# Four-tray indoor delivery robot

**Who needs it and why**
- Restaurants, hotels and small stores that are short of hands for carrying. The robot drives itself from kitchen or store room to the table and back.
- Dealers install and service it on the customer's floor, with hand tools.

**What it must do**
- Carry 15 kg of goods on each of four open levels, 60 kg in all. Each level takes a 400 x 300 x 170 mm Euro crate, reached from the left and the right.
- Drive at 1.2 m/s and run 10 hours between charges.
- Climb 5° ramps, and stand on them without power.
- Cross 8 mm door sills.
- Stop within 1 m from full speed, fully loaded, also when power fails.
- Turn on the spot in a 700 mm aisle.
- Sense people's legs over at least 300° around it, straight behind included.
- Offer a touch screen of at least 10 inches, and an emergency stop that no single fault can disable, both for a standing adult.
- Let staff push it by a handle that withstands 200 N, also with a flat battery.

**Limits**
- At most 550 mm wide, 650 mm long and 1,450 mm high; 65 kg empty.
- Indoor use, IP20. A 0.3 litre drink spilt on a level stays there, and no spill reaches the electronics.
- It must fit our charging dock: two contacts, 110 and 145 mm above the floor, with an infrared beacon midway.
- A technician changes the battery with the robot standing on its wheels.

**Making it**
- 3,000 a year.
- We build light service equipment. Assembly is by hand with simple tools, and we have no welding shop.

The designer's answer:

**What 60 kg on a small base asks for**

I plan for 58 kg empty, 60 kg of goods and 4 kg of crates: 122 kg. On a 5° ramp the pull is 122 × 9.81 × sin 5° = 104 N, plus about 19 N of rolling resistance. The load stands high over a short base, so braking and pushing must not tip it, and everything heavy goes low.

**Trays between two uprights**

Access from left and right leaves front and rear for the structure. A single mast would carry each tray as a cantilever: 15 kg × 9.81 × 0.217 m = 32 N m a level, all on one side. Posts at the sides would stand where the crates go in. So a spine at the rear and a mast at the front each take half of every tray. Both cores are 120 x 30 mm aluminium extrusions, drilled and tapped in a jig.

The load faces lie at 370, 585, 800 and 1,015 mm. A 215 mm pitch less a 170 mm crate and 15.5 mm of tray and mat leaves 29.5 mm, enough to lift a crate over the 17 mm rim. It stands inside the rim, with 9 mm of play to the left and right.

A tray is a closed dish with a rim, ribs and screw bosses, and we need 12,000 a year. That suits die-cast A380 with 2.5 mm walls. It rests on two extruded angles and is held by four M5 screws whose heads stay below the mat's top.

**Keeping the tyres pressed down**

To turn on the spot, two driven wheels sit at mid-length with castors at the corners. If all six wheels were rigid, a hollow floor would lift the driven ones. Sprung drive wheels would need about 410 N on the tyres to climb fully loaded at a friction of 0.3. Empty, the robot weighs 569 N, so the castors would keep only 160 N.

Instead, each side has a rocker with the drive wheel at one end and the front castor at the other. Rolling forward, the pivots take 193/278 = 69% of the body and the tyres 47% of that, so grip grows with the payload. Loaded, the tyres carry about 420 N and need a friction of 0.3 on the ramp.

The rocker swings from -5° to +4°; 159 mm × sin 4° lets the trailing castor wheel rise 11 mm against the driven one. A spring damper centres it, and a rubber ring ends its travel. The rockers are forged 6061, with bore and axle bed machined in one set-up. Both turn on one ground shaft, so the wheels run parallel. The rear castors are bought sprung units.

**Drive and brakes**

A geared motor in line with the wheel would have only 42 mm, between the battery bay's wall and the rocker. I buy 165 mm hub motors, rated 5 N m and 15 N m peak. At 1.2 m/s they turn at 139 rpm. The ramp asks 123 N × 0.0825 m / 2 = 5.1 N m a wheel, just over the rating and a third of the peak.

The load on one tyre, about 210 N, acts 48 mm outside the rocker: 10 N m on a 16 mm axle, about 30 MPa between its flats with a 9 mm bore for the lead, and little for its 6003 bearings, rated 3.25 kN static.

Each hub has a 6 N m spring-applied brake that closes when power goes. Holding on the ramp takes 4.3 N m. Stronger brakes would stop it sooner, but could lift the rear castors when the load is high.

**A base in storeys**

With no welding, the chassis is laser-cut plates on turned posts, screwed together. The 4 mm steel floor plate carries suspension and battery, a 3 mm aluminium plate the lidar and harnesses, and a 6 mm aluminium plate both uprights. Folded steel bridges and a bay hold computer and boards.

Worn to 80%, the battery must still last ten hours, so it must start with 75 W × 10 h / 0.8 = 938 Wh. Iron phosphate would hold only 768 Wh in this room, and a larger pack would not fit between the castors, the bridge and the pivot shaft. So the cells are lithium NMC: 25.2 V × 40 Ah = 1,008 Wh. Charging at 29.2 V suits them, at 4.17 V a cell. It lies low between the wheels and toward the rear, against the weight of mast and head.

**Seeing through the waist**

A lidar on the mast would look into the crates. I put it in a slot from 233 to 272 mm that runs right round the base. Only four 20 mm posts cross its view, two at 130 mm and two at 359 mm: 2 × 8.9° + 2 × 3.2° = 24° lost. The mast's cables cross the slot in a tube in the shadow of the left front post. Depth cameras look ahead at the base and down from the mast.

**Where a spill goes**

A tray floor of 0.165 m² with 15.5 mm of rim above the mat holds 2.6 litres. The height is for slopes: on a 5° ramp 0.3 litres gather at the low end in a wedge 133 mm long, 11.6 mm deep and on average 388 mm wide, 133 × 11.6 × 388 / 2 = 0.3 litres. A 4 mm rim would lose most of it. Below the trays a 13 mm deep deck holds 2.2 litres, and its rim laps over the belt, so any more runs down the outside. The service lid below stands on a plinth with a foam seal.

**Head, handle and stop**

An 11.6 inch display leans back 30° above the mast. Head and handle sit on one folded 6 mm aluminium bracket. A 200 N pull at 1,257 mm bends it at the camera window, 175 mm lower, where 72 mm of width remains: 35 N m / 432 mm³ = 81 MPa, well under the yield of 5052-H32. Taken by the mast core alone, the same pull gives 195 N m / 7,060 mm³ = 28 MPa, counting only its outer walls.

The stop button has two normally closed channels. Either one alone cuts both drives and closes both brakes.

**Covers and dock**

At 3,000 a year moulds are justified: PC-ABS for the white covers and the glossy shoulder, ABS for the skirt, the deck and the uprights' inner faces. The skirt is one moulding used twice. Two nickel-plated brass bars meet the dock. They stand 3 mm beyond the skirt, and props behind them lead the dock's push into the steel battery hatch.

**Wiring, assembly and service**

Harnesses are tied to the bars of the middle plate. The motor leads rise in slack loops, because the rockers move. The mast harness has plugs at its foot and at the head's computer; its leads to the two buttons in the handle are soldered.

Suspension, bridges, uprights and covers are built as groups. The battery's stop and rails go onto the floor plate first, then suspension, bay, bridges, boards, middle plate, lidar and shoulder. Uprights, head and battery follow, then the base covers and trays.

To change the battery, a technician removes two cover screws, four skirt screws and two hatch screws, and slides it out rearward.

**Check against the brief**

*Size and mass.* Met: 492 x 565 x 1,316 mm. Mass: 58 kg by estimate (55.8 in the model's data, 65 allowed), 6 kg over my first estimate of 52; to be weighed.

*Load, speed and running time.* Four levels of 15 kg with Euro crates: met; all 16 kg at the tip of one angle would give its 5 mm leg 157 N × 0.044 m / 373 mm³ = 19 MPa, and 6061-T6 yields at 240. On the top level a centred crate clears the leaning mast by only 5 mm and would touch it when lifted over the rim, so it must sit toward the rear, and the top tray needs a stop to keep it there. 1.2 m/s: met, as 200 W at 5 N m means 382 rpm, against 139. Ten hours: to be tested, as 75 W is an estimated average. At that power the battery lasts 13.4 hours when new, and 1,008 Wh × 0.8 / 75 W = 10.8 hours when worn to 80%.

*Ramps and sills.* Climbing 5°: met for short ramps, slightly above rated torque. Standing there unpowered: met, 6 against 4.3 N m. Both need a friction of about 0.3. Sills: forward it is laid out for 10 mm, to be tested, as it needs a friction near 0.6. Backward it is missed, at an estimated 5 mm, so the controller turns the robot and takes sills forward.

*Stopping.* On the level, 145 N / 122 kg stops it in 0.6 m, given a friction of 0.35, and leaves 0.3 s for the brakes to close: met on dry floors. Down a 5° ramp it needs 2.1 m from full speed: missed, so the controller keeps to 0.7 m/s there, from which (145 N - 104 N) / 122 kg stops it in 0.7 m. With the load carried high, the rear castors only just stay down; to be tested. Pivots and front castors must move forward for a margin, to be worked out against the tyres' grip and the aisle.

*Turning and sensing.* It turns in a 626 mm circle: met. The lidar sees 336°, straight behind included: met. There is no bumper switch. A contact strip round the skirt must stop the robot when it touches someone. The charging bars must stand out beyond it, so a switch behind them must do the same. How far they stand out, and how the dock's push gets past that switch, has to be worked out.

*Screen and stop.* 11.6 inches: met. For a standing adult: met, with the screen's middle at 1,235 mm and the button at 1,290 mm, within ISO 13850's 0.6 to 1.7 m. Two channels cover a fault in one contact, but a jammed button would defeat both: missed in that case. A second button on the spine, in series with both channels, must cover it; its place and the way of its leads through the lidar's slot have to be worked out.

*Handle.* Bracket and core are strong enough for 200 N, at 81 of 193 MPa and 28 of 170 MPa; the handle's screws and the mast's foot are to be tested. With the front castors blocked, at most 72 N (569 N × 0.16 / 1.26) tips the empty robot, and its rear castors lift sooner, as the body swings on the rockers' pivot. The handle must also sit lower; how low is to be tested at a sill. The model below has none of the changes that this list still asks for: pivots and front castors further forward, contact strip and bar switch, second stop button, lower handle, brake cables with their lever switches, a stop for the top crate, and a remedy for drinks that run over the trays' rims in hard braking or beside a crate. All of them must be made before its release. With a flat battery it can be pushed once both brake levers are set, but they lie behind the rear cover and its two screws: missed for staff without a hex key. Push-pull cables must bring both to an outside knob, as the levers latch, and a switch on each lever must bar driving while it is set. The cables' way past the moving rockers has to be worked out.

*Environment.* IP20: to be tested. The trays keep 0.3 litres on the level and on a 5° ramp, where it stands 12 mm deep behind 15.5 mm of rim: met without a crate. A crate 12 mm toward the low end, as drawn on the top level, leaves room for only (177 × 15.5 × 395 - 128 × 11.2 × 374) / 2 = 0.27 litres: missed. In a full stop with full load, at 145 N / 122 kg, it stands 14 mm deep, which leaves little for its surge: to be tested. Lightly loaded, at up to 145 N / 60 kg, it would stand 20 mm deep, and part of it runs over: missed. A rim high enough for that and its surge would bar the crates, so another remedy has to be worked out for both. Seepage past the trays' screws is to be tested, and so is the path of larger spills.

*Dock, battery change and volume.* Contacts at 110 and 145 mm and a receiver at 127.5 mm: met. Battery change on its wheels: met. No welding: met, as the pieces are screwed, pressed, clamped, snapped or glued. 3,000 a year by hand isn't shown: the assembly time has to be worked out, and clinch nuts and standoffs must come pressed in.

design.py (build123d, millimetres) builds the pieces and their assembly, and ends with product, the parts list, where each made piece names the folder of its shop programs. Its other words: bodies: what moves as one, the first standing still; joins: how the copies of a body hold; joints: a tree, each at 0 in the pose drawn; holds_by: the pair that keeps a setting, or hand, or load; stops: copies that meet at the end of a range; loops: pins that close a linkage; rolls: how it runs on the floor; springs: their two ends; order: each copy with the way it comes from, and how far; show: about six seconds of the product at work; along: threaded on before the wire is fixed; limbs: a latch, tab or flap that bends as part of its piece; carries: the load of its use; yearly: how many are made in a year; spec: the ratings, loads, sizes and flows of such a product; drives: what moves each axis; tools: tool points with their payload; harnesses: wires and cables with their ends, holds and runs, cut to length. Part 1 of 4:

FILE: design.py
"""Four-tray indoor delivery robot. +y is forward; the origin lies on the floor under the middle of the drive axle."""
import math
from functools import cache

from build123d import *


# Outlines in plan: half width, half length, corner radius, bow radius of the ends, bow radius of the sides, kink at mid-length
BODY = (246, 274, 108, 900, 4000, 0.7)
TRAY = (234, 211, 80, 2500, 900, 0)
HEAD = (150, 95, 38, 3000, 1500, 0)
KINK_FLAT = 25
WALL = 3
PANEL = 2.5  # wall of inner covers, lenses, deck and head
EDGE, COUNTERSINK = 0.5, 11.3  # lead-in chamfers; seat of an ISO 10642 M5 head
GAP = 0.3  # between neighbouring mouldings
DRAFT = math.tan(math.radians(1.5))
CLEAR = {3: 3.4, 4: 4.5, 5: 5.5, 6: 6.6, 8: 9}  # clearance holes, ISO 273 medium
WELL_HOLE = 5  # for M4 in the wells of skirt and deck, with room for the scatter of shrinkage
PITCH = {3: 0.5, 4: 0.7, 5: 0.8, 6: 1, 8: 1.25, 10: 1.5, 12: 1.75}
CLINCH_HOLE, CLINCH_BODY = {4: 5.4, 6: 8.7}, {4: (7.9, 2), 6: (11, 4)}  # self-clinching nuts

# Chassis
FLOOR_Z, FLOOR_T = 33, 4
FLOOR_TOP = FLOOR_Z + FLOOR_T
MIDDLE_Z, MIDDLE_T = 197, 3
MIDDLE_TOP = MIDDLE_Z + MIDDLE_T
UPPER_Z, UPPER_T = 275, 6
UPPER_TOP = UPPER_Z + UPPER_T
STAND_X, STAND_T = 112, 20
LONG_POSTS = [(s * 200, y) for y in (-104, 104) for s in (-1, 1)]
BRIDGE_POSTS = [(s * 74, y) for y in (-219, -117) for s in (-1, 1)]  # they also guide the battery
REAR_POSTS, SHORT_POSTS = ([(s * x, y) for s in (-1, 1)] for x, y in ((100, -140), (72, 134)))
SLOT_POSTS = REAR_POSTS + [(s * STAND_X, 140) for s in (-1, 1)]
POST_D, SLOT_POST_D, STUD_L, STUD_TIP, STUD_RELIEF, TOMMY_D, TOMMY_Z = 16, 20, 16, 1, (6.2, 2.5), 5, 14
TIE_BARS, TIE_BAR_W, TIE_PITCH, TIE_HOLE, SIDE_TIE_X, RISER_TIE_Y = (-114, 8, 104), 16, 16, 7, 92.5, 108
LIDAR_Y, LIDAR_D, LIDAR_HOLES, LIDAR_DOWEL = 205, 56, (72, 40), (4, 8)
LIDAR_SCREWS, LIDAR_DOWELS = ([(s * LIDAR_HOLES[0] / 2, LIDAR_Y + end * LIDAR_HOLES[1] / 2) for s in (-1, 1)] for end in (-1, 1))
HAND_HOLE, HAND_HOLE_Y, HAND_HOLE_R, COLLAR = (180, 192), -12, 20, (6, 5)  # in the upper plate, over the drivers and the controller
MAST_EYE, MAST_EYE_TILT = (226, 1120), 30  # downward depth camera
MAST_WINDOW, MAST_WINDOW_Z, BRACKET_WINDOW, BRACKET_WINDOW_Z = (164, 62), 1087, (120, 42), 1103  # both clear its 87 x 58 degrees
SPEAKER_X, SPEAKER_Z, SPEAKER_HOLES, SPEAKER_CUT = 84, 1005, 33, 37

# Base covers: heights above the floor, insets from the BODY outline
SKIRT_LOW, SKIRT_CREASE, SKIRT_TOP = FLOOR_Z - WALL, 82, 89
SKIRT_SCREWS = [(s * x, -y) for x, y in ((94, 251), (224, 100)) for s in (-1, 1)]  # of the rear half
SKIRT_WELLS, SKIRT_LIP = (SKIRT_SCREWS, FLOOR_TOP + PANEL, SKIRT_TOP, 11), 7
COVER_INSET, COVER_LOW, COVER_CREASE, COVER_TOP = 3.5, SKIRT_TOP + GAP, 204, 210
COVER_LUGS, COVER_TONGUES = [(-202, -208), (202, -208)], [(x, -243) for x in (-120, 0, 120)]
COVER_SCREW_X, COVER_SCREW_Y, COVER_SCREW_Z, COVER_BRACKET_X = BODY[0] - COVER_INSET - 0.15, 16, 179, 216
BAND_LOW, BAND_TOP, BAND_NARROW, BAND_END, LENS_HALF = 164, 189, 172, 40, 206
BAND_Z = (BAND_LOW + BAND_TOP) / 2
CHANNEL, CHANNEL_INSET = (398, 13), COVER_INSET + PANEL + 10  # the light mixes in it behind the lens
STRIP_HALF, STRIP_W, STRIP_T, STRIP_GLOW, STRIP_LEAD_X = 197, 10, 0.4, (4, 1.6), 186
LIGHT_BOARD, LIGHT_X, LIGHT_Y, LIGHT_Z = (76, 40), 118, 234, 172
LIGHT_SCREWS = (LIGHT_X - 33, LIGHT_X + 33)
BAR_L, BAR_H, BAR_T, BAR_CORNER, BAR_CROWN, BAR_Y, BAR_Z, BAR_SCREWS = 65, 9, 10, 2, 1.5, 267, (110, 145), 54
BAR_TERMINAL_X, BAR_WINDOW, BAR_PROP_X = -16, (42, 7.4), 42
DOCK_EYE_Z, DOCK_EYE_D = 127.5, 10
SERVICE_Z, SERVICE_HOLE, SERVICE_X, SWITCH_PITCH = 130, (76, 30), 19, 7
CAP_T, CAP_RIM, CAP_GRIP, CAP_BEAD, CAP_STRAP_W, CAP_STUD_X, CAP_STUD_D = 2, 3, 0.1, 0.4, 10, 66, 5
CAP_TAB, CAP_TAB_LIFT, CAP_FOLD_X = (20, 18), 35, 52
SHOULDER_TOP, SHOULDER_INSETS = 233, (8, 24)
SHOULDER_SCREWS = [(sx * 165, sy * 160) for sx in (-1, 1) for sy in (-1, 1)]
SHOULDER_WELLS = (SHOULDER_SCREWS, MIDDLE_TOP + PANEL, SHOULDER_TOP, 11)
LID, LID_T, LID_LEDGE, LID_SCREWS = (178, 336), 2, 15, [(s * 83, y) for y in (-80, 35, 150) for s in (-1, 1)]
SEAL_T, SEAL_FITTED, SEAL_W = 2, 1.3, 5  # closed-cell foam
PLINTH_TOP = SHOULDER_TOP + 2.5
LID_Z = PLINTH_TOP + SEAL_FITTED
LID_Y = LIDAR_Y - LID[1] / 2
CHIMNEY, CHIMNEY_D, CHIMNEY_WALL, CHIMNEY_L = (-158, 113), 28, 2, 60  # harness way through the lidar slot, in the shadow of a front post
CHIMNEY_Z = SHOULDER_TOP - 6
CHIMNEY_SOCKET = ([CHIMNEY], CHIMNEY_Z, SHOULDER_TOP, CHIMNEY_D + 0.1)

# Belt and uprights: half width at the root and at the top, top, corner radius
BELT_LOW, BELT_CREASE, BELT_TOP, BELT_INSET, WELL_INSET, FLARE_R = 272, 288, 336, 5.5, 20, 92
BELT_DRAFT, UPRIGHT_WALL = 0.01, 3.5
BELT_SCREW_X, BELT_SCREW_Z = COVER_SCREW_X + COVER_INSET - BELT_INSET, UPPER_TOP + MIDDLE_Z - COVER_SCREW_Z
SPINE = (98.5, 92, 1153, 50)
MAST = (124, 124, 1360, 50)  # cut off by the head
INNER_Y, INNER_HALF = 214, 195  # faces of the inner covers, and their feet
SEAM_Y = INNER_Y + PANEL
BOSS_Y = 243
SPINE_SCREWS = [(s * 75, z) for z in (450, 690, 905, 1095) for s in (-1, 1)]
MAST_SCREWS = [(s * 106, z) for z in (470, 690, 935) for s in (-1, 1)]
INNER_SCREW_Z, INNER_SLOT = (530, 960), 7  # inner covers to cores; the upper screws stand in slots, for shrinkage and heat
NECK_LOW, NECK_SCREWS = 1082, [(-108, 1104), (108, 1104)]
NECK = ((INNER_Y, 1090), (128, 1228), (121, 1243))  # y and z of the mast's inner face where it leans back
NECK_BEVEL = ((121, 0), (127, 1.6))  # x and depth, along both edges of that face
DECK_TOP, DECK_EDGE, DECK_INSET, DECK_DISH, DECK_END = 342, 3.5, 17, 13, 9  # its rim laps over the belt
INNER_LOW = BELT_TOP - 13
DECK_SCREWS = [(sx * 160, sy * 65) for sx in (-1, 1) for sy in (-1, 1)]
DECK_WELLS = (DECK_SCREWS, UPPER_TOP + PANEL, DECK_TOP, 13)

# Trays and crates
LEVELS = [370 + 215 * k for k in range(4)]  # load faces
SPARE_LEVELS = [z + 100 for z in LEVELS[:3]]
MAT_T, TRAY_WALL, TRAY_UNDER, TRAY_LIP, TRAY_RIM_W = 1.5, 2.5, 14, 17, 12
TRAY_SCREW_X, TRAY_SCREW_Y = 45, 183
TRAY_END_Y, TRAY_COUNTERBORE = 209.5, 10.4  # flats that clear the supports by 2
TRAY_SCREWS = [(sx * TRAY_SCREW_X, sy * TRAY_SCREW_Y) for sx in (-1, 1) for sy in (-1, 1)]
SUPPORT_W, SUPPORT_H, SUPPORT_REACH, SUPPORT_T, SUPPORT_LEG, SUPPORT_SCREW_Z = 112, 32, 44, 8, 5, 15
CRATE = (400, 300, 170)
CRATE_PLACES = ((4, 3, 0.5), (3, -7, -0.6), (-4, -1, 0.7), (-2, -12, 0.3))  # inside the trays' rims

# Head and handle
HEAD_TILT, HEAD_T, HEAD_TOP_EDGE = 30, 28, (170, 1303)
HEAD_SIN, HEAD_COS = math.sin(math.radians(HEAD_TILT)), math.cos(math.radians(HEAD_TILT))
HEAD_AT = Pos(0, HEAD_TOP_EDGE[0] + HEAD[1] * HEAD_SIN, HEAD_TOP_EDGE[1] - HEAD[1] * HEAD_COS) * Rot(HEAD_TILT - 90, 0, 0) * Rot(0, 0, 180)
HEAD_SCREWS = [(0, 85), *((s * x, y) for x, y in ((118, 82), (140, 0), (137, -68)) for s in (-1, 1))]
HEAD_MOUNTS = [(sx * 85, y) for sx in (-1, 1) for y in (-45, 10)]
HEAD_PORT, HEAD_PORT_Y = (104, 30), -25
DISPLAY, GLASS_T, GLASS_INSET = (264, 154, 5), 1.5, 4.5  # 11.6 inch
HEAD_PC, HEAD_PC_HOLES, HEAD_PC_Y, HEAD_PC_Z = (130, 84), (120, 74), -20, 9
MIC, MIC_HOLES, MIC_Y, MIC_Z, MIC_SEAL = (190, 12), 178, -82, 19.4, (6, 3, 4)
MIC_PORTS, MIC_PLUG_X = [(30 * k - 75, MIC_Y - 2) for k in range(6)], -60
HEAD_PORTS = {"camera": -40, "trays": -20, "sound": 0, "net": 20, "power": 40}
HANDLE_HALF, HANDLE_LOW, HANDLE_TOP, HANDLE_REAR, HANDLE_CREASE, HANDLE_SWEEP = 127, 1246, 1269, 106, 62, 14
HANDLE_SCREWS = [(-85, 146), (85, 146)]
STOP_Y, STOP_WELL, STOP_HOLE, STOP_TRAVEL, STOP_DEEP, STOP_TABS = 150, 6, 16.2, 4, 34, (8.8, 13.3)
GRIP_Y, GRIP_LOW = 162, HANDLE_LOW + 6  # the wall of the finger gap
RELEASE_X, RELEASE_Z, RELEASE_D, RELEASE_DEEP, RELEASE_TRAVEL, RELEASE_TABS = 55, 1259, 10, 20, 1, 5

# Castors: wheel diameter and width, height, trail
REAR_CASTOR, FRONT_CASTOR = (100, 28, 140, 20), (100, 28, 125, 20)
CASTOR_PLATE, CASTOR_HOLES, CASTOR_RACE, FORK_PLAY = (77, 67, 2.5), (61.5, 51.5), (44, 9), 3
STEM_D, STEM_L, STEM_HOLE, STEM_NUT, STEM_SEAT, STEM_GRIP = 12, 30, 12.5, (18, 12, 26), 28, 15
ARM_PIVOT, ARM_RANGE, ARM_SEAT = (36, -74), 10, (7, -31)  # the rear wheels' sprung arms: y and z from the top plate; degrees
CASTOR_SPRING = (20, 10, 32)  # outside, inside and fitted length; ISO 10243 medium, 38 free

# Bridges
BRIDGE_Z, BRIDGE_T, BRIDGE_WEB_Y, BRIDGE_END_Y = 100, 4, 115, 230
FRONT_BRIDGE = (82, 65)  # half width of the top and of the foot
BRIDGE_TOP = BRIDGE_Z + BRIDGE_T
BRIDGE_SCREWS = [(x, 138) for x in (-50, 0, 50)]
REAR_BRIDGE_Z, REAR_BRIDGE_T, REAR_BRIDGE_HALF, REAR_BRIDGE_Y = REAR_CASTOR[2], 5, 195, (107, 220)
REAR_BRIDGE_TOP = REAR_BRIDGE_Z + REAR_BRIDGE_T
EAR_X, EAR_Y, EAR_LOW = (66, 104), 239, 112  # bent down beside the battery, for its hatch
COVER_CLIP = (-105, -205)  # holds the rear cover's lead

# Drive wheels
WHEEL_X, WHEEL_D, WHEEL_W, RIM_D, BRAKE_D = 203, 165, 46, 132, 90
MOTOR_BEARING = (17, 35, 10)  # 6003
LEVER_R, LEVER_ANGLE, LEVER_SWING = 100, 45, 25  # hand release of the brake
AXLE_Z, AXLE_D, AXLE_FLATS, AXLE_END = WHEEL_D / 2, 16, 14, 81

# Suspension: on each side a rocker shares its load between the drive wheel and the front castor, so grip grows with the payload.
# Its pivot lies near axle height, so the tyre keeps its load in braking; a strut centres and damps it
PIVOT, ROCKER_RANGE = (85, 90), (-5, 4)  # y and z; degrees, positive as the castor rises
SHAFT_D, SHAFT_BORE, SHAFT_THREAD, SHAFT_TAP, SHAFT_WASHER, END_PLAY = 19.96, 20, 10, 20, (30, 10.5, 2.5), 0.2
BUSH_D, BUSH_L, BUSH_WALL, BUSH_FLANGE = 23, 11.5, 1.5, 30  # ISO 3547
ROCKER_W, HUB_W, HUB_D, SPOT_FACE, FOOT_STOCK = 30, 32, 31, 1.8, 4
FORGED_WEB, FORGED_DRAFT, FORGED_STOCK, POCKET_DRAFT, POCKET_CORNER, POCKET_FILLET = 5, 3, 1.6, 5, 5, 3
ROCKER_X = STAND_X + STAND_T / 2 + END_PLAY + BUSH_WALL + HUB_W / 2
SHAFT_L = 2 * (ROCKER_X + HUB_W / 2 + BUSH_WALL + END_PLAY)
AXLE_SHOULDER = WHEEL_X - ROCKER_X - ROCKER_W / 2
AXLE_CAP, AXLE_CAP_GAP, AXLE_SCREW_Y = (30, 44, 10), 1, 15
AXLE_CAP_TOP = AXLE_Z - AXLE_FLATS / 2
ROCKER_FOOT = AXLE_CAP_TOP + AXLE_CAP_GAP
PAD_LOW, PAD_TOP = FRONT_CASTOR[2] - SPOT_FACE, FRONT_CASTOR[2] + STEM_GRIP + SPOT_FACE
BUFFER, BUFFER_PLAY, RING_D, RING_BORE, RING_H = (112, 132), 1, 20, 9.2, 18
BUFFER_PIN, STRUT_PIN = (10, 20, 8, 13), (10, 25, 8, 13)  # ISO 7379: diameter and length of the shoulder, and of the thread
STRUT_Y, STRUT_Z, STRUT_L, STRUT_D, STRUT_STROKE, STRUT_ROD = 46, 174, 100, 24, 8, 7
STRUT_SPRING, STRUT_SEAT = (20, 15, 32), 26  # outside, inside and fitted length, 35 free; from the eye
HORN, CLEVIS_W, CLEVIS_DEEP, CLEVIS_PIN = (STRUT_Y + STRUT_L, STRUT_Z), 12, 11, (8, 30)
CLEVIS_BORE = CLEVIS_PIN[0] - 0.02  # reamed undersize: the press fit keeps the pin in
STAND_PINS = (BUFFER, (STRUT_Y, STRUT_Z))
PIN_WASHER, PIN_SEAT = (16, 8.4, 1.6), 16.2  # ISO 7089, hardened: it lies flush in the stand and spreads the load of a pin's shoulder
STAND_SCREW_Y, STAND_DOWEL_Y, STAND_TOP_SCREW_Y, STAND_DOWEL, DOWEL_PLAY, SET_SCREW = (44, 78), 61, 85, (6, 12), 0.03, (6, 8)
# The forgings from the side, as (y, z, radius) corners, and their pockets
ROCKER_SIDE = [
    *((y, ROCKER_FOOT - FOOT_STOCK, 2) for y in (-23, 23)), (25, 80, 3), (60, 80, 20), (92, 66, 18), (144, PAD_LOW, 20), (198, PAD_LOW, 3), (198, PAD_TOP, 3),
    (162, PAD_TOP, 3), (157, 186, 10), (135, 186, 10), (132, 155, 5), (96, 153, 15), (58, 120, 30), (-23, 102, 6),
]
ROCKER_POCKETS = [[(27, 86), (64, 86), (64, 114), (27, 106)]]
STAND_FRONT = PIVOT[0] + 19
STAND_SIDE = [*((y, FLOOR_TOP - FORGED_STOCK, 2) for y in (34, 88)), (88, 60, 10), (STAND_FRONT, 76, 10), (STAND_FRONT, 102, 10), (152, 160, 10), *((y, MIDDLE_Z + FORGED_STOCK, 2) for y in (152, 34))]
STAND_POCKETS = [[(39, 58), (68, 58), (68, 104), (39, 104)], [(39, 109), (99, 109), (99, 162), (39, 162)], [(104, 146), (130, 146), (130, 192), (104, 192)]]
REAR_CASTORS, FRONT_CASTORS = ([(s * x, y) for s in (-1, 1)] for x, y in ((150, -173), (ROCKER_X, 179)))
WELL_R, FRONT_WELL_SHIFT = 75, 5  # 5 clear of the tread at any swivel; the front castors also swing back with their rockers

# Battery, boards and sensors
BATTERY, BATTERY_PLAY = (130, 300, 100), 1
PAD, PAD_T, PAD_FITTED, PAD_Z = (110, 44), 6, 4, 70  # foam, squeezed by a third
BATTERY_REAR = PAD_FITTED - EAR_Y  # it lies well back, against the weight of mast and head
BATTERY_TOP, BATTERY_STOP_Y = FLOOR_TOP + BATTERY[2], BATTERY_REAR + BATTERY[1] + PAD_FITTED
BATTERY_LEAD, BATTERY_PORT = (0, BATTERY_REAR + 7), (-40, BATTERY_REAR + 8)
BATTERY_STOP_SCREWS = [(s * 45, BATTERY_STOP_Y + 16) for s in (-1, 1)]
RAIL, RAIL_Y, RAIL_SCREW_Y = (12, 140, 12), -15, 45
RAIL_X = (BATTERY[0] + RAIL[0]) / 2 + BATTERY_PLAY
BAY_T, BAY_Y, BAY_HALF_L, BAY_HALF_W, BAY_WALL_X = 2, -12, 93, 101, 82
BAY_TOP = REAR_BRIDGE_Z + BAY_T
BAY_SCREWS = [(s * 93, y) for s in (-1, 1) for y in (-85, 20)]
HATCH_W, HATCH_TAB, HATCH_TAB_X, HATCH_SCREWS = 124, 16, 40, [(s * 85, 121) for s in (-1, 1)]
BOARD_T, STANDOFF_D, STANDOFF_H, BRIDGE_STANDOFF, BOARD_EDGE, NUT_H = 1.6, 4.2, 8, 12, 5, 3
POWER_BOARD, POWER_AT = (170, 92), (0, -168, REAR_BRIDGE_Z + BRIDGE_STANDOFF)
DRIVER_BOARD, DRIVERS_AT = (74, 100), [(s * 39, -53, BAY_TOP + STANDOFF_H) for s in (-1, 1)]
MOTOR_PLUG, MOTOR_PLUG_PEGS = (22, 2.15), (8.02, 3.175)  # Mega-Fit 2 x 2 header
CONTROL_BOARD, CONTROL_AT = (130, 60), (0, 48, BAY_TOP + STANDOFF_H)
COMPUTER, COMPUTER_Y, COMPUTER_HOLES = (96, 56, 34), 170, (70, 68)
COMPUTER_PORTS, COMPUTER_PORT_Y, COMPUTER_USB = {"net": -12, "power": -34, "lidar": 10, "can": 32}, 151, (10, 16)
EYE, EYE_HOLES, BASE_EYE_X, BASE_EYE_Y = (90, 25, 25), 45, 52, 243  # depth cameras
SENSOR_T, SENSOR_WEB_Y, SENSOR_SCREWS = 2, 258, [(-60, 219), (60, 219)]
TRAY_EYE_X, TRAY_EYE_UP, TRAY_EYE_HOLES = 70, 36, 36

# Cores of the uprights
CORE_W, CORE_D, CORE_WALL, CORE_END, LAND_X, LAND_T, PORT_X = 120, 30, 2, 4, 25, 8, 45
CORE_Y, CORE_HOLE = SEAM_Y + CORE_D / 2, 8.4  # ISO 273 fine
SPINE_CORE_TOP, MAST_CORE_TOP = 1060, 1078
FOOT_T, FOOT_HALF, FOOT_SCREW_Z, FOOT_SCREWS, DRIVER_HOLE = 4, 46, 308, [(-22, 180), (22, 180)], 8
BRACKET_T, BRACKET_SCREW_Z = 6, (992, 1060)
BRACKET_Y = SEAM_Y + CORE_D + BRACKET_T / 2
CLIP_Z, CLIP_Y, CLIP_D, CLIP_T, CLIP_REACH, DECK_CLIP = range(380, 1051, 134), 226, 8, 1.2, 12, (-66, 180)
EYE_BRACKET_SCREWS = [(-7, 1146), (7, 1146)]

# Bent pieces: centre line as (y, z), thickness, inner radius
BRIDGE_FOLD = ([(152, FLOOR_TOP + BRIDGE_T / 2), (BRIDGE_WEB_Y, FLOOR_TOP + BRIDGE_T / 2), (BRIDGE_WEB_Y, BRIDGE_Z + BRIDGE_T / 2), (BRIDGE_END_Y, BRIDGE_Z + BRIDGE_T / 2)], BRIDGE_T, 5)
COVER_LEG = BODY[0] - COVER_INSET - WALL - GAP - FOOT_T / 2
COVER_FOLD = ([(COVER_BRACKET_X - 8, MIDDLE_Z - FOOT_T / 2), (COVER_LEG, MIDDLE_Z - FOOT_T / 2), (COVER_LEG, COVER_SCREW_Z - 7)], FOOT_T, 5)
REAR_BRIDGE_FOLD = ([(REAR_BRIDGE_Y[0], REAR_BRIDGE_Z + REAR_BRIDGE_T / 2), *((EAR_Y - REAR_BRIDGE_T / 2, z) for z in (REAR_BRIDGE_Z + REAR_BRIDGE_T / 2, EAR_LOW))], REAR_BRIDGE_T, 5)
BATTERY_STOP_FOLD = ([(BATTERY_STOP_Y + 34, FLOOR_TOP + BAY_T / 2), *((BATTERY_STOP_Y + BAY_T / 2, z) for z in (FLOOR_TOP + BAY_T / 2, PAD_Z + 25))], BAY_T, 2)
BAY_SIDE = [(BAY_HALF_W, FLOOR_TOP + BAY_T / 2), (BAY_WALL_X, FLOOR_TOP + BAY_T / 2), (BAY_WALL_X, BAY_TOP - BAY_T / 2)]
BAY_FOLD = ([(-y, z) for y, z in BAY_SIDE] + BAY_SIDE[::-1], BAY_T, 2)
SENSOR_FOLD = ([(211, BRIDGE_TOP + SENSOR_T / 2), (SENSOR_WEB_Y, BRIDGE_TOP + SENSOR_T / 2), (SENSOR_WEB_Y, BAND_LOW - SENSOR_T / 2), (232, BAND_LOW - SENSOR_T / 2)], SENSOR_T, 2)
FOOT_FOLD = ([(168, UPPER_TOP + FOOT_T / 2), (SEAM_Y - FOOT_T / 2, UPPER_TOP + FOOT_T / 2), (SEAM_Y - FOOT_T / 2, FOOT_SCREW_Z + 10)], FOOT_T, 5)
BRACKET_KNEE_Z = HEAD_TOP_EDGE[1] - ((BRACKET_Y - HEAD_TOP_EDGE[0]) * HEAD_COS + BRACKET_T / 2) / HEAD_SIN
BRACKET_TOP_Z = HANDLE_LOW - BRACKET_T / 2
BRACKET_FOLD = ([(BRACKET_Y, 978), (BRACKET_Y, BRACKET_KNEE_Z), (BRACKET_Y - (BRACKET_TOP_Z - BRACKET_KNEE_Z) * HEAD_SIN / HEAD_COS, BRACKET_TOP_Z), (134, BRACKET_TOP_Z)], BRACKET_T, 9)
MAST_EYE_AT = Pos(0, *MAST_EYE) * Rot(-MAST_EYE_TILT, 0, 0)
EYE_TIP = (MAST_EYE_AT * Pos(0, -8, (EYE[2] + SENSOR_T) / 2)).position
EYE_LEG_Y = SEAM_Y + CORE_D - SENSOR_T / 2
EYE_FOLD = ([(EYE_TIP.Y, EYE_TIP.Z), (EYE_LEG_Y, EYE_TIP.Z - (EYE_LEG_Y - EYE_TIP.Y) * math.tan(math.radians(MAST_EYE_TILT))), (EYE_LEG_Y, 1154)], SENSOR_T, 2)

# Tapped holes: mouth, direction, thread, depth
ROCKER_TAPS = [((0, s * AXLE_SCREW_Y, ROCKER_FOOT), (0, 0, 1), 6, 13) for s in (-1, 1)]
STAND_FOOT_TAPS = [((0, y, FLOOR_TOP), (0, 0, 1), 6, 13) for y in STAND_SCREW_Y]
STAND_TOP_TAPS = [((0, STAND_TOP_SCREW_Y, MIDDLE_Z), (0, 0, -1), 6, 13), ((0, SLOT_POSTS[-1][1], MIDDLE_Z), (0, 0, -1), 8, 16)]
PORT_TAPS = [((s * PORT_X, 0, 0), (0, 0, 1), 8, 23) for s in (-1, 1)]
EYE_TAPS = [((sx * EYE_HOLES / 2, 0, sz * EYE[2] / 2), (0, 0, -sz), 3, 6) for sx in (-1, 1) for sz in (-1, 1)]
POST_TAP = 16
BAR_TAPS = [((x, 0, 0), (0, 0, 1), 3, 6) for x in (-BAR_SCREWS / 2, BAR_TERMINAL_X, BAR_SCREWS / 2)]

# Nets of the plugs, from pin 1
CONTROL_PINS = ("+12V", "COIL", "BAT_SENSE", "LIGHT", "STOP", "RELEASE", "GND", "KEY", "HOLD", "CHG_SENSE", "DOCK", "")
SERVICE_PINS = ("ON", "SWITCH", "JACK", "GND")
BRAKE_PINS = ("BRAKE", "GND")
COVER_PINS = ("CHG", "GND", "LED_12V", "LIGHT", "+5V", "DOCK")
BAR_PINS = ("CHG", "GND")
STRIP_PINS = ("LED_12V", "DIMMED")
DOCK_PINS = ("+5V", "GND", "DOCK")
DRIVER_PINS = ("KEEP_12V", "GND", "CANH", "CANL", "RUN")
PHASE_PINS = ("V", "U", "", "W")
ENCODER_PINS = ("+5V", "GND", "ENC_A", "ENC_B", "HALL_U", "HALL_V", "HALL_W", "NTC")
COMPUTER_PINS = ("NAV_12V", "GND")
CAN_PINS = ("CANH", "CANL", "GND")
MAST_PINS = ("HEAD_12V", "STOP_12V", "STOP", "PUSH", "GND", "COIL", "GND", "GND")


# ---------------------------------------------------------------- outlines and features shared by the pieces
LOW = (Align.CENTER, Align.CENTER, Align.MIN)
HIGH = (Align.CENTER, Align.CENTER, Align.MAX)


def plan_centres(plan):
    """Centres of a plan's end arc, side arc and corner arc, in the first quadrant."""
    half_w, half_l, r, end_r, side_r, kink = plan
    end = Vector(0, half_l - end_r)
    side = Vector(half_w, 0) + Vector(-side_r, KINK_FLAT if kink else 0).rotate(Axis.Z, kink)
    a, b, span = end_r - r, side_r - r, side - end
    turn = math.degrees(math.acos((a * a + span.length**2 - b * b) / (2 * a * span.length)))
    return end, side, end + span.normalized().rotate(Axis.Z, -turn) * a


def plan_y(plan, inset, x):
    """How far the outline reaches along y at this x."""
    end, side, corner = plan_centres(plan)
    for centre, radius, far in ((end, plan[3], end), (corner, plan[2], side)):
        if abs(x) <= corner.X + (corner - far).normalized().X * (plan[2] - inset):
            return centre.Y + math.sqrt((radius - inset) ** 2 - (abs(x) - centre.X) ** 2)
    return side.Y + math.sqrt((plan[4] - inset) ** 2 - (abs(x) - side.X) ** 2)


def outline(plan, inset=0.0, z=0.0):
    """A rounded rectangle with bowed sides, of tangent arcs; if the plan has a kink, two short flats meet in it on each side."""
    end, side, corner = plan_centres(plan)
    r, end_r, side_r = (radius - inset for radius in plan[2:5])
    a, b = (corner + (corner - centre).normalized() * r for centre in (end, side))
    c = side + Vector(side_r, 0).rotate(Axis.Z, plan[5])
    waist = plan[0] - inset / math.cos(math.radians(plan[5]))
    with BuildSketch(Plane.XY.offset(z)) as sketch:
        with BuildLine():
            for s in (1, -1):
                RadiusArc((-s * a.X, s * a.Y), a * s, end_r)
                RadiusArc(a * s, b * s, r)
                if plan[5]:
                    RadiusArc(b * s, c * s, side_r)
                    Polyline(c * s, (s * waist, 0), (s * c.X, -s * c.Y))
                RadiusArc((s * c.X, -s * c.Y) if plan[5] else b * s, (s * b.X, -s * b.Y), side_r)
                RadiusArc((s * b.X, -s * b.Y), (s * a.X, -s * a.Y), r)
        make_face()
    return sketch.sketch.face()


def ruled(sections):
    """A solid through like sections of lines and coaxial arcs, with true planes and cones between them."""
    faces = [sections[0], sections[-1]]
    for lower, upper in zip(sections, sections[1:]):
        for a in lower.edges():
            b = min(upper.edges(), key=lambda e: (e @ 0.5 - a @ 0.5).length)
            b = b if (a % 0.5).dot(b % 0.5) > 0 else b.reversed()
            if a.geom_type == GeomType.LINE:
                faces.append(Face(Wire.make_polygon([a @ 0, a @ 1, b @ 1, b @ 0])))
            else:
                axis = Axis(a.arc_center, (a @ 0 - a.arc_center).cross(a % 0))
                faces.append(Face.revolve(Edge.make_line(a @ 0, b @ 0), math.degrees(a.length / a.radius), axis))
    return Solid(Shell(faces)).fix()


def stack(plan, rows):
    """A solid through (height, inset) rows of one outline."""
    return ruled([outline(plan, inset, z) for z, inset in rows])


def block(x0, x1, y0, y1, z0, z1):
    return Solid.make_box(x1 - x0, y1 - y0, z1 - z0, Plane((x0, y0, z0)))


def peg(at, way, d0, d1, length):
    """A boss, pin or hole from a point along a direction, with its diameter at each end."""
    plane = Plane(at, z_dir=way)
    return Solid.make_cylinder(d0 / 2, length, plane) if d0 == d1 else Solid.make_cone(d0 / 2, d1 / 2, length, plane)


def pad(plane, size, r, depth, lean=DRAFT):
    """A rounded rectangle on a plane that narrows with its depth."""
    sections = []
    for z in (0, depth):
        less = abs(z) * lean
        with BuildSketch(plane.offset(z)) as sketch:
            RectangleRounded(size[0] - 2 * less, size[1] - 2 * less, r - less) if r else Rectangle(size[0] - 2 * less, size[1] - 2 * less)
        sections.append(sketch.sketch.face())
    return ruled(sections)


def across(points, half=300, rounds=()):
    """A (y, z) outline extruded to both sides along x; rounds: (corner, radius)."""
    with BuildPart() as prism:
        with BuildSketch(Plane.YZ) as side:
            Polygon(*points, align=None)
            for k, radius in rounds:
                fillet(side.vertices().sort_by_distance((*points[k], 0))[0], radius)
        extrude(amount=half, both=True)
    return prism.part


def facing(y, x=0.0, z=0.0):
    """An upright plane that looks toward -y."""
    return Plane((x, y, z), (1, 0, 0), (0, -1, 0))


def head_y(z, off=0.0):
    """Where the head's back plane, or one so far behind it, passes a height."""
    return HEAD_TOP_EDGE[0] + ((HEAD_TOP_EDGE[1] - z) * HEAD_SIN - off) / HEAD_COS


# ---------------------------------------------------------------- base covers
# Each *_form(w) is a moulding's outer body, taken in by w: the wall lies between form(0) and form(wall).
def make_skirt():
    """One of two like halves, which slide on from the ends and are screwed down from above. The base cover stands over its ledge, outside its lip."""
    lip, ledge = COVER_INSET + WALL + GAP, SKIRT_TOP - PANEL
    with BuildPart() as skirt:
        add(stack(BODY, [(SKIRT_LOW, 1.8), (SKIRT_LOW + 1.5, 0.6), (SKIRT_CREASE, 0), (SKIRT_TOP, 1.9)]))
        add(stack(BODY, [(SKIRT_TOP, lip), (SKIRT_TOP + SKIRT_LIP, lip + 0.2)]))
        add(stack(BODY, [(SKIRT_LOW - 1, WALL - 0.2), (ledge, WALL + 0.4)]), mode=Mode.SUBTRACT)
        add(stack(BODY, [(ledge - 1, lip + PANEL), (SKIRT_TOP + SKIRT_LIP + 1, lip + PANEL - 0.3)]), mode=Mode.SUBTRACT)
        add([peg((x, y, ledge), (0, 0, 1), 29, 28.6, PANEL) for x, y in SKIRT_SCREWS])
        add(cups(*SKIRT_WELLS, PANEL))
        add(cups(*SKIRT_WELLS, 0), mode=Mode.SUBTRACT)
        with Locations(*((x, y, SKIRT_TOP) for x, y in SKIRT_SCREWS)):
            Hole(WELL_HOLE / 2)
        split(bisect_by=facing(-GAP / 2))
    return skirt.part


def band_side(grow):
    """The rear recess as (y, z): it narrows behind the lens and runs on along the flanks."""
    y = plan_y(BODY, COVER_INSET, LENS_HALF)
    low, top, narrow = BAND_LOW - grow, BAND_TOP + grow, BAND_NARROW - grow
    return [(-300, low), (6 + grow / 4 - y, low), (26 + grow / 4 - y, narrow), (grow - BAND_END, narrow + 2), (grow - BAND_END, top - 2), (6 - y, top), (-300, top)]


def band_zone(rear, grow=0.0):
    """The recess for the lens, and at the rear for the side bands too."""
    if rear:
        return across(band_side(grow))
    return block(-300, 300, -300, 4 + grow - plan_y(BODY, COVER_INSET, LENS_HALF), BAND_LOW - grow, BAND_TOP + grow)


def base_cover_form(w, rear):
    inset = COVER_INSET + w
    with BuildPart() as form:
        add(stack(BODY, [(COVER_LOW - w, inset), (COVER_CREASE - w / 3, inset), (COVER_TOP + w, SHOULDER_INSETS[0] + 2 * w)]))
        with BuildPart(mode=Mode.SUBTRACT):
            add(band_zone(rear, w))
            add(stack(BODY, [(0, inset + PANEL), (300, inset + PANEL)]), mode=Mode.SUBTRACT)
        if rear:
            with BuildPart(mode=Mode.SUBTRACT):  # channel of the light strip
                add(pad(facing(-200, z=BAND_Z), [size + 2 * w for size in CHANNEL], 1 + w, 80, -DRAFT))
                add(stack(BODY, [(0, CHANNEL_INSET + w), (300, CHANNEL_INSET + w)]), mode=Mode.SUBTRACT)
        for z in BAR_Z if rear else ():  # pockets of the charging bars
            add(pad(facing(w - BAR_Y, z=z), (BAR_L + 0.4 + 2 * w, BAR_H + 0.4 + 2 * w), BAR_CORNER + w, 10, -DRAFT), mode=Mode.SUBTRACT)
    return form.part


def flank_hole(side, x=COVER_SCREW_X, z=COVER_SCREW_Z):
    """A cover's screw hole, as long as the pin that forms it"""
    return peg((side * (x - WALL - 1), -COVER_SCREW_Y, z), (side, 0, 0), CLEAR[4] + 0.3, CLEAR[4] + 2, 50)


def belt_holes():
    """At each flank the tips of both arms of the belt are screwed to one bracket"""
    return [flank_hole(s, BELT_SCREW_X, BELT_SCREW_Z) for s in (-1, 1)]


def base_cover(rear):
    """Half of the white band round the base. It slides on above the skirt, with tongues and lugs astride the middle plate, and has a screw in each flank."""
    with BuildPart() as cover:
        add(base_cover_form(0, rear))
        add(base_cover_form(WALL, rear), mode=Mode.SUBTRACT)
        with BuildPart(mode=Mode.SUBTRACT):  # both long edges are bevelled inside, for draft
            add(stack(BODY, [(COVER_LOW - 1.6, COVER_INSET - 2), (COVER_LOW + 4, COVER_INSET + 5)]))
            split(bisect_by=facing(-250), keep=Keep.BOTTOM)
        add(stack(BODY, [(COVER_TOP - 4, SHOULDER_INSETS[0] + 4), (COVER_TOP + 1.6, SHOULDER_INSETS[0] - 3)]), mode=Mode.SUBTRACT)
        split(bisect_by=facing(-GAP / 2))
        with BuildPart():
            for spots, z in ((COVER_TONGUES, MIDDLE_TOP + 1.33), (COVER_LUGS, MIDDLE_Z - 1.33)):
                add([pad(facing(y + 6, x, z), (16, 2.2), 0, 44, -0.009) for x, y in spots])
            add(stack(BODY, [(0, COVER_INSET + 2), (300, COVER_INSET + 2)]), mode=Mode.INTERSECT)
        add([flank_hole(s) for s in (-1, 1)], mode=Mode.SUBTRACT)
    return cover.part


def make_rear_cover():
    with BuildPart() as cover:
        add(base_cover(True))
        with BuildSketch(facing(-200)):
            with Locations((STRIP_LEAD_X, BAND_Z)):
                Circle(4)
            with Locations(*((s * BAR_SCREWS / 2, z) for s in (-1, 1) for z in BAR_Z)):
                Circle(CLEAR[3] / 2)
            with Locations((0, DOCK_EYE_Z)):
                Circle(DOCK_EYE_D / 2 + 0.1)
        extrude(amount=80, mode=Mode.SUBTRACT)
        for z in BAR_Z:  # each ring terminal is screwed straight to the brass
            add(pad(facing(-BAR_Y, z=z), BAR_WINDOW, 2, -2 * WALL, -DRAFT), mode=Mode.SUBTRACT)
        for x in LIGHT_SCREWS:
            high = plan_y(BODY, CHANNEL_INSET + WALL, x) - LIGHT_Y
            add(peg((x, -LIGHT_Y, BAND_Z), (0, -1, 0), 5.8, 6.3, high + 1.5))
            add(peg((x, -LIGHT_Y, BAND_Z), (0, -1, 0), 2.4, 2.1, high), mode=Mode.SUBTRACT)
        high = plan_y(BODY, COVER_INSET + WALL, BAR_PROP_X) - EAR_Y - BAY_T
        for s in (-1, 1):  # two props lead the dock's push into the battery hatch
            add(peg((s * BAR_PROP_X, -EAR_Y - BAY_T, DOCK_EYE_Z), (0, -1, 0), 10, 10.6, high + 1))
            add(peg((s * BAR_PROP_X, -EAR_Y - BAY_T, DOCK_EYE_Z), (0, -1, 0), 7, 6.4, high), mode=Mode.SUBTRACT)
    return cover.part


def make_front_cover():
    """Built facing -y like the rear cover, and fitted turned round"""
    with BuildPart() as cover:
        add(base_cover(False))
        with BuildSketch(facing(-200)):
            with Locations(*((s * BASE_EYE_X, BAND_Z) for s in (-1, 1))):
                RectangleRounded(EYE[0], 19, 3)
            with Locations((0, SERVICE_Z)):
                SlotOverall(*SERVICE_HOLE)
            with Locations((CAP_STUD_X, SERVICE_Z)):
                Circle(CAP_STUD_D / 2)
        extrude(amount=80, mode=Mode.SUBTRACT)
    return cover.part


def lens_sector(grow):
    """What lies between the radial ends of the lens."""
    corner = plan_centres(BODY)[2]
    way = (Vector(LENS_HALF, plan_y(BODY, COVER_INSET, LENS_HALF)) - corner).normalized()
    near, far = (corner + way * reach + Vector(way.Y, -way.X) * grow for reach in (0, 250))
    with BuildPart() as sector:
        with BuildSketch():
            Polygon((-far.X, -far.Y), (far.X, -far.Y), (near.X, -near.Y), (-near.X, -near.Y), align=None)
        extrude(amount=300)
    return sector.part


def band(zone):
    with BuildPart() as strip:
        add(stack(BODY, [(BAND_LOW, COVER_INSET), (BAND_TOP, COVER_INSET)]))
        add(stack(BODY, [(0, COVER_INSET + PANEL), (300, COVER_INSET + PANEL)]), mode=Mode.SUBTRACT)
        add(zone, mode=Mode.INTERSECT)
    return strip.part


def make_lens():
    with BuildPart() as lens:
        add(band(band_zone(True, -0.2)))
        add(lens_sector(0), mode=Mode.INTERSECT)
    return lens.part


def make_side_band_right():
    drafted = [Wire.make_polygon([(x, *p) for p in band_side(grow)]) for x, grow in ((200, -0.6), (BODY[0], -0.1))]
    with BuildPart() as strip:
        add(band(Solid.make_loft(drafted, ruled=True)))
        add(lens_sector(GAP), mode=Mode.SUBTRACT)
    return strip.part


def make_side_band_left():
    with BuildPart() as strip:
        add(make_side_band_right())
        mirror(about=Plane.YZ, mode=Mode.REPLACE)
    return strip.part


def cap_tab_plane():
    """The middle plane of the cap's pull tab, which rises from the cover toward -x."""
    x = SERVICE_HOLE[0] / 2 - 2
    return Plane((-x, -plan_y(BODY, COVER_INSET - CAP_T / 2, x), SERVICE_Z), Vector(1, 0, 0).rotate(Axis.Z, CAP_TAB_LIFT), Vector(0, -1, 0).rotate(Axis.Z, CAP_TAB_LIFT))


def make_service_cap():
    """Silicone cap over the power switch and charge socket. It is peeled open by its tab and hangs on its strap"""
    long, wide = SERVICE_HOLE
    collar = []
    for deep, proud in ((-0.5, CAP_GRIP), (3.8, CAP_GRIP), (5, CAP_BEAD), (6.5, -0.5)):  # the bead behind the wall is ramped both ways
        with BuildSketch(facing(COVER_INSET - BODY[1] + deep, z=SERVICE_Z)) as section:
            SlotOverall(long + 2 * proud, wide + 2 * proud)
        collar.append(section.sketch.face())
    with BuildPart() as cap:
        with BuildSketch(facing(-250, z=SERVICE_Z)):
            SlotOverall(long + 2 * CAP_RIM, wide + 2 * CAP_RIM)
            SlotCenterPoint((CAP_STUD_X / 2, 0), (CAP_STUD_X, 0), CAP_STRAP_W)
        extrude(amount=30)
        add(stack(BODY, [(0, COVER_INSET - CAP_T), (300, COVER_INSET - CAP_T)]), mode=Mode.INTERSECT)
        add(stack(BODY, [(0, COVER_INSET), (300, COVER_INSET)]), mode=Mode.SUBTRACT)
        with BuildSketch(cap_tab_plane()) as tab:
            Rectangle(*CAP_TAB, align=(Align.MAX, Align.CENTER))
            fillet(tab.vertices().group_by(Axis.X)[0], 6)
        extrude(amount=CAP_T / 2, both=True)
        with BuildPart():
            add(ruled(collar))
            with BuildSketch(facing(-250, z=SERVICE_Z)):
                SlotOverall(long - 3, wide - 3)
            extrude(amount=30, mode=Mode.SUBTRACT)
        stud = (CAP_STUD_X, -plan_y(BODY, COVER_INSET + WALL, CAP_STUD_X + CAP_STUD_D), SERVICE_Z)
        add(peg(stud, (0, -1, 0), CAP_STUD_D, CAP_STUD_D, WALL + 1))
        add(peg(stud, (0, 1, 0), CAP_STUD_D + 1.4, CAP_STUD_D - 1.5, 3))
    return cap.part


def make_charging_bar():
    """Its flat back lies on z = 0; the contact face is crowned along its length."""
    with BuildPart() as bar:
        with BuildSketch():
            RectangleRounded(BAR_L, BAR_H, BAR_CORNER)
        extrude(amount=BAR_T)
        with BuildSketch(Plane.XZ):
            with BuildLine():
                crown = ThreePointArc((-BAR_L / 2, BAR_T - BAR_CROWN), (0, BAR_T), (BAR_L / 2, BAR_T - BAR_CROWN))
                Polyline(crown @ 1, (BAR_L / 2, 0), (-BAR_L / 2, 0), crown @ 0)
            make_face()
        extrude(amount=BAR_H, both=True, mode=Mode.INTERSECT)
        add(tapped(BAR_TAPS), mode=Mode.SUBTRACT)
    return bar.part


def cups(spots, floor, top, d, w):
    """Screw wells that reach down from a cover's top to a plate."""
    high = top - floor + w / 2
    return [peg((x, y, floor - w), (0, 0, 1), d + 2 * w, d + 2 * w + 4 * DRAFT * high, high) for x, y in spots]


def shoulder_form(w):
    low, top = SHOULDER_INSETS
    with BuildPart() as form:
        add(stack(BODY, [(COVER_TOP + GAP - w, low + w), (COVER_TOP + 3 - w / 3, low + 0.03 + w), (SHOULDER_TOP - w, top + w / 2)]))
        rise = PLINTH_TOP - SHOULDER_TOP  # a plinth keeps what is spilt from the lid's seam and the lidar
        add(pad(Plane((0, LID_Y, SHOULDER_TOP - w)), [size + 6 - 2 * w for size in LID], 10 - w, rise, 0.5))
        add(peg((0, LIDAR_Y, SHOULDER_TOP - w), (0, 0, 1), LIDAR_D + 14 - 2 * w, LIDAR_D + 14 - 2 * w - rise, rise))
    return form.part


def make_shoulder():
    with BuildPart() as shoulder:
        add(shoulder_form(0))
        add(shoulder_form(WALL), mode=Mode.SUBTRACT)
        for wells in (SHOULDER_WELLS, CHIMNEY_SOCKET):
            add(cups(*wells, PANEL))
            add(cups(*wells, 0), mode=Mode.SUBTRACT)
        for x, y in LID_SCREWS:
            add(peg((x, y, PLINTH_TOP), (0, 0, -1), 6.4, 5.9, 9))
            add(peg((x, y, PLINTH_TOP), (0, 0, 1), 6.4, 6.2, SEAL_FITTED))
            add(peg((x, y, LID_Z), (0, 0, -1), 2.4, 2.2, 8.3), mode=Mode.SUBTRACT)
        with BuildSketch(Plane.XY.offset(MIDDLE_Z)):
            add(circles((SLOT_POST_D + 2, SLOT_POSTS), (CLEAR[4], SHOULDER_SCREWS), (CHIMNEY_D - 2 * CHIMNEY_WALL, [CHIMNEY])))
            SlotCenterPoint((0, LIDAR_Y - LID_LEDGE), (0, LIDAR_Y), LIDAR_D + 2)
            with Locations((0, LID_Y)):  # the lidar slides back into this window and is lifted out
                RectangleRounded(LID[0] - 2 * LID_LEDGE, LID[1] - 2 * LID_LEDGE, 6)
        extrude(amount=50, mode=Mode.SUBTRACT)
    return shoulder.part

def make_service_lid():
    """It leaves rearward through the lidar slot"""
    with BuildPart() as lid:
        with BuildSketch() as plan:
            RectangleRounded(*LID, 7.5)
            with Locations((0, -LID_Y)):
                add(circles((LIDAR_D + 2, [(0, LIDAR_Y)]), (CLEAR[3], LID_SCREWS)), mode=Mode.SUBTRACT)
            fillet(plan.vertices().group_by(Axis.Y)[-1].filter_by_position(Axis.X, -LIDAR_D, LIDAR_D), LID_T)
        extrude(amount=LID_T)
    return lid.part


def make_lid_seal():
    """Stuck under the lid, round the shoulder's window"""
    window = [size - 2 * LID_LEDGE + 1 for size in LID]
    with BuildPart() as seal:
        with BuildSketch():
            RectangleRounded(*(size + 2 * SEAL_W for size in window), 6 + SEAL_W)
            RectangleRounded(*window, 6, mode=Mode.SUBTRACT)
            Rectangle(LIDAR_D + 2, LID[1], align=(Align.CENTER, Align.MIN), mode=Mode.SUBTRACT)
        extrude(amount=SEAL_T)
    return seal.part


def make_hand_hole_collar():
    """An upstand round the upper plate's hand hole"""
    wide, high = COLLAR
    with BuildPart() as collar:
        with BuildSketch():
            RectangleRounded(*(size + 2 * wide for size in HAND_HOLE), HAND_HOLE_R + wide)
            RectangleRounded(*HAND_HOLE, HAND_HOLE_R, mode=Mode.SUBTRACT)
        extrude(amount=high)
    return collar.part


def make_chimney():
    return ring(CHIMNEY_D, CHIMNEY_D - 2 * CHIMNEY_WALL, CHIMNEY_L)


def dish(w):
    """The room in the deck's drip dish, let out by w."""
    floor = DECK_TOP - DECK_DISH - w
    with BuildPart() as room:
        add(stack(BODY, [(floor, WELL_INSET + 15 - w / 2), (DECK_TOP - w, WELL_INSET + 5 - w / 2)]))
        add(pad(Plane.XY.offset(floor), (600, 2 * (INNER_Y - DECK_END) + 1.5 * w), 0, DECK_DISH, -0.3), mode=Mode.INTERSECT)
        for x, y in ((0, 0), *DECK_SCREWS):  # a dome for the gate, and collars that keep a spill out of the screw wells
            add(peg((x, y, floor), (0, 0, 1), 46 - 1.2 * w, 32 - 1.2 * w, DECK_DISH), mode=Mode.SUBTRACT)
    return room.part


def deck_form(w):
    low = DECK_TOP - DECK_EDGE - w
    with BuildPart() as form:
        add(stack(BODY, [(low, DECK_INSET + w), (DECK_TOP - w, DECK_INSET + w + 0.4)]))
        add(pad(Plane.XY.offset(low), (600, 2 * (INNER_Y - SEAL_FITTED - w)), 0, 30), mode=Mode.INTERSECT)
    return form.part


def make_deck_seal():
    """Stuck on each inner cover, where the deck's end presses on it"""
    with BuildPart() as seal:
        with BuildSketch():
            RectangleRounded(2 * INNER_HALF, 2 * SEAL_W, 1)
        extrude(amount=SEAL_T)
    return seal.part


def make_deck():
    """A drip dish of 2.2 litres. Its rim sheds over the belt's edge to the outside."""
    with BuildPart() as deck:
        add(deck_form(0))
        add(deck_form(PANEL), mode=Mode.SUBTRACT)
        add(dish(PANEL))
        add(dish(0), mode=Mode.SUBTRACT)
        add(cups(*DECK_WELLS, PANEL))
        add(cups(*DECK_WELLS, 0), mode=Mode.SUBTRACT)
        with Locations(*((x, y, DECK_TOP) for x, y in DECK_SCREWS)):
            Hole(WELL_HOLE / 2)
    return deck.part


# ---------------------------------------------------------------- spine and mast covers, both built facing -y
def tee_side(upright, w, y):
    """The right edge of an upright's inverted T at this y: flare, flank, corner. It narrows outward by the draft."""
    root, tip, top, r = upright
    less = -(y + SEAM_Y) * DRAFT
    flare, corner = Vector(root + FLARE_R - less, BELT_TOP + FLARE_R + (y + SEAM_Y) * BELT_DRAFT), Vector(tip - r - less, top - r - less)
    span = corner - flare
    normal = span.normalized().rotate(Axis.Z, math.degrees(math.acos((FLARE_R + r) / span.length)))
    with BuildLine() as side:
        foot = RadiusArc(flare - Vector(0, FLARE_R + w), flare + normal * (FLARE_R + w), FLARE_R + w)
        flank = Line(flare + normal * (FLARE_R + w), corner - normal * (r - w))
        crown = RadiusArc(flank @ 1, corner + Vector(0, r - w), w - r)
    return [foot, flank, crown]


def tee(upright, w, y):
    edges = tee_side(upright, w, y)
    start, end, low = edges[0] @ 0, edges[2] @ 1, BELT_LOW - w - (y + SEAM_Y) * BELT_DRAFT
    with BuildSketch(facing(y)) as sketch:
        with BuildLine():
            add(edges)
            Polyline(start, (300, start.Y), (300, low))
            mirror(about=Plane.YZ)
            Line((-300, low), (300, low))
            Line(end, (-end.X, end.Y))
        make_face()
    return sketch.sketch.face()


def face_y(x, w=0.0):
    """The y of an upright's outer face."""
    return -plan_y(BODY, BELT_INSET + w, x)


def facet(upright, w):
    """The wedge that bevels an upright's edge: broad along the belt, narrow up the flanks and over the top."""
    rim = [e for e in outline(BODY, BELT_INSET, BELT_TOP).edges() if e.center().X > 1 and e.center().Y < 0]
    flare_x = upright[0] + FLARE_R
    path = sorted(((e @ (k / 7), Vector(0, 0, 1)) for e in rim for k in range(1, 7) if (e @ (k / 7)).X > flare_x + 5), key=lambda p: -p[0].Y)
    path.insert(0, (Vector(BODY[0] - BELT_INSET + 0.1, 8, BELT_TOP), Vector(0, 0, 1)))
    path = [(p + Vector(0, 0, (p.Y + SEAM_Y) * BELT_DRAFT), out) for p, out in path]
    for edge, count in zip(tee_side(upright, 0, -260), (9, 24, 6)):
        for k in range(count):
            p, t = edge @ ((k + 0.5) / count), edge % ((k + 0.5) / count)
            path.append((Vector(p.X, face_y(p.X), p.Y), Vector(t.Y, 0, -t.X)))
    end = edge @ 1
    path += [(Vector(end.X * f, face_y(end.X * f), end.Y), Vector(0, 0, 1)) for f in (0.82, 0.5, 0.17)]
    rails = [[], [], []]
    for p, out in path:
        skin = Vector(1, 0, 0) if p.Y > -150 else Vector(face_y(p.X + 0.05) - face_y(p.X - 0.05), -0.1, 0).normalized()
        down, inward = (skin * skin.dot(out) - out).normalized(), (out * out.dot(skin) - skin).normalized()
        broad = max(0.0, 1 - (p.Z - BELT_TOP) / 130) ** 2
        a, b = p + down * (6 + 15 * broad), p + inward * (9 + 4 * broad)
        along = (b - a).normalized()
        normal = ((p - a) - along * (p - a).dot(along)).normalized()
        for rail, point in zip(rails, (a - along * 4 - normal * w, b + along * 4 - normal * w, p + normal * 5)):
            rail.append(point)
    spots = [p for p, _ in path] + [Vector(-p.X, p.Y, p.Z) for p, _ in path[::-1]]
    run = [sum((q - p).length for p, q in zip(spots[:k], spots[1 : k + 1])) for k in range(len(spots))]
    curves = [Edge.make_spline(rail + [Vector(-p.X, p.Y, p.Z) for p in rail[::-1]], parameters=run) for rail in rails]
    faces = [Face.make_surface_from_curves(curves[k], curves[k - 1]) for k in range(3)]
    return Solid(Shell(faces + [Face(Wire.make_polygon([c @ end for c in curves])) for end in (0, 1)])).fix()


def column(w):
    """The belt's outline with its lower chamfer, carried up past the uprights."""
    inset = BELT_INSET + w
    return stack(BODY, [(BELT_LOW - 15, inset + 14), (BELT_CREASE - w / 5, inset), (1380, inset)])


@cache
def upright_form(upright, w):
    with BuildPart() as form:
        add(column(w))
        add(Solid.make_loft([tee(upright, w, y).outer_wire() for y in (-290, -GAP / 2)], ruled=True), mode=Mode.INTERSECT)
        add(facet(upright, w), mode=Mode.SUBTRACT)
    return form.part


def well():
    """The room of the deck inside the belt."""
    with BuildPart() as room:
        add(stack(BODY, [(BELT_CREASE, WELL_INSET), (BELT_TOP + 40, WELL_INSET)]))
        split(bisect_by=facing(-SEAM_Y), keep=Keep.BOTTOM)
    return room.part


def cover_bosses(spots):
    with BuildPart() as bosses:
        for x, z in spots:
            high = -face_y(x, UPRIGHT_WALL) - BOSS_Y
            add(peg((x, -BOSS_Y, z), (0, -1, 0), 6.8, 7.3, high + 1))
            add(peg((x, -BOSS_Y, z), (0, -1, 0), 2.9, 2.6, high - 0.5), mode=Mode.SUBTRACT)
    return bosses.part


def make_spine_cover():
    with BuildPart() as cover:
        add(upright_form(SPINE, 0))
        add(upright_form(SPINE, UPRIGHT_WALL), mode=Mode.SUBTRACT)
        add(well(), mode=Mode.SUBTRACT)
        add(block(-200, 200, -SEAM_Y, 10, BELT_TOP + 30, 1400), mode=Mode.SUBTRACT)
        add(cover_bosses(SPINE_SCREWS))
        add(belt_holes(), mode=Mode.SUBTRACT)
    return cover.part


def neck_side(w, low):
    (y0, z0), (y1, z1), (y2, z2) = NECK
    return [(0, low), (0, 1400), (-y2 - w, 1400), (-y2 - w, z2 + w / 4), (-y1 - w, z1 + w / 4), (-y0 - w, z0 + w / 4), (-y0 - w, low)]


def neck(w, low=BELT_TOP + 30):
    """All that lies on the trays' side of the mast's inner face, or of a face w behind it."""
    return across(neck_side(w, low))


def make_mast_cover():
    """Fitted turned round"""
    with BuildPart() as cover:
        add(upright_form(MAST, 0))
        add(upright_form(MAST, UPRIGHT_WALL), mode=Mode.SUBTRACT)
        add(well(), mode=Mode.SUBTRACT)
        add(neck(PANEL), mode=Mode.SUBTRACT)
        top = HANDLE_LOW - GAP
        add(across([(0, top), (0, 1400), (-head_y(1050, GAP), 1400), (-head_y(1050, GAP), 1050), (-head_y(top, GAP), top)]), mode=Mode.SUBTRACT)
        add(cover_bosses(MAST_SCREWS + NECK_SCREWS))
        add(belt_holes(), mode=Mode.SUBTRACT)
        with BuildSketch(facing(-250)):
            with Locations((0, MAST_WINDOW_Z)):
                RectangleRounded(*MAST_WINDOW, 8)
            with Locations((-SPEAKER_X, SPEAKER_Z), (SPEAKER_X, SPEAKER_Z)):
                with GridLocations(0, 6, 1, 5):
                    SlotOverall(30, 2.5)
        extrude(amount=30, mode=Mode.SUBTRACT)
    return cover.part


def make_mast_window():
    """Bonded over the opening of the downward camera"""
    with BuildPart() as window:
        add(pad(facing(-255, z=MAST_WINDOW_Z), (MAST_WINDOW[0] + 12, MAST_WINDOW[1] + 12), 14, 25, 0.01))
        add(column(-2), mode=Mode.INTERSECT)
        add(column(0), mode=Mode.SUBTRACT)
    return window.part


def support_z(level):
    """The top of the supports that carry this load face."""
    return level - MAT_T - TRAY_UNDER


def inner_cups(spots, w, deep=BOSS_Y - SEAM_Y):
    """Screw wells that reach from an inner cover to the bosses of the white cover."""
    return [peg((x, PANEL - w - BOSS_Y, z), (0, 1, 0), 8 + 1.6 * w, 8 + 1.6 * w + 2 * DRAFT * deep, deep + w / 2) for x, z in spots]
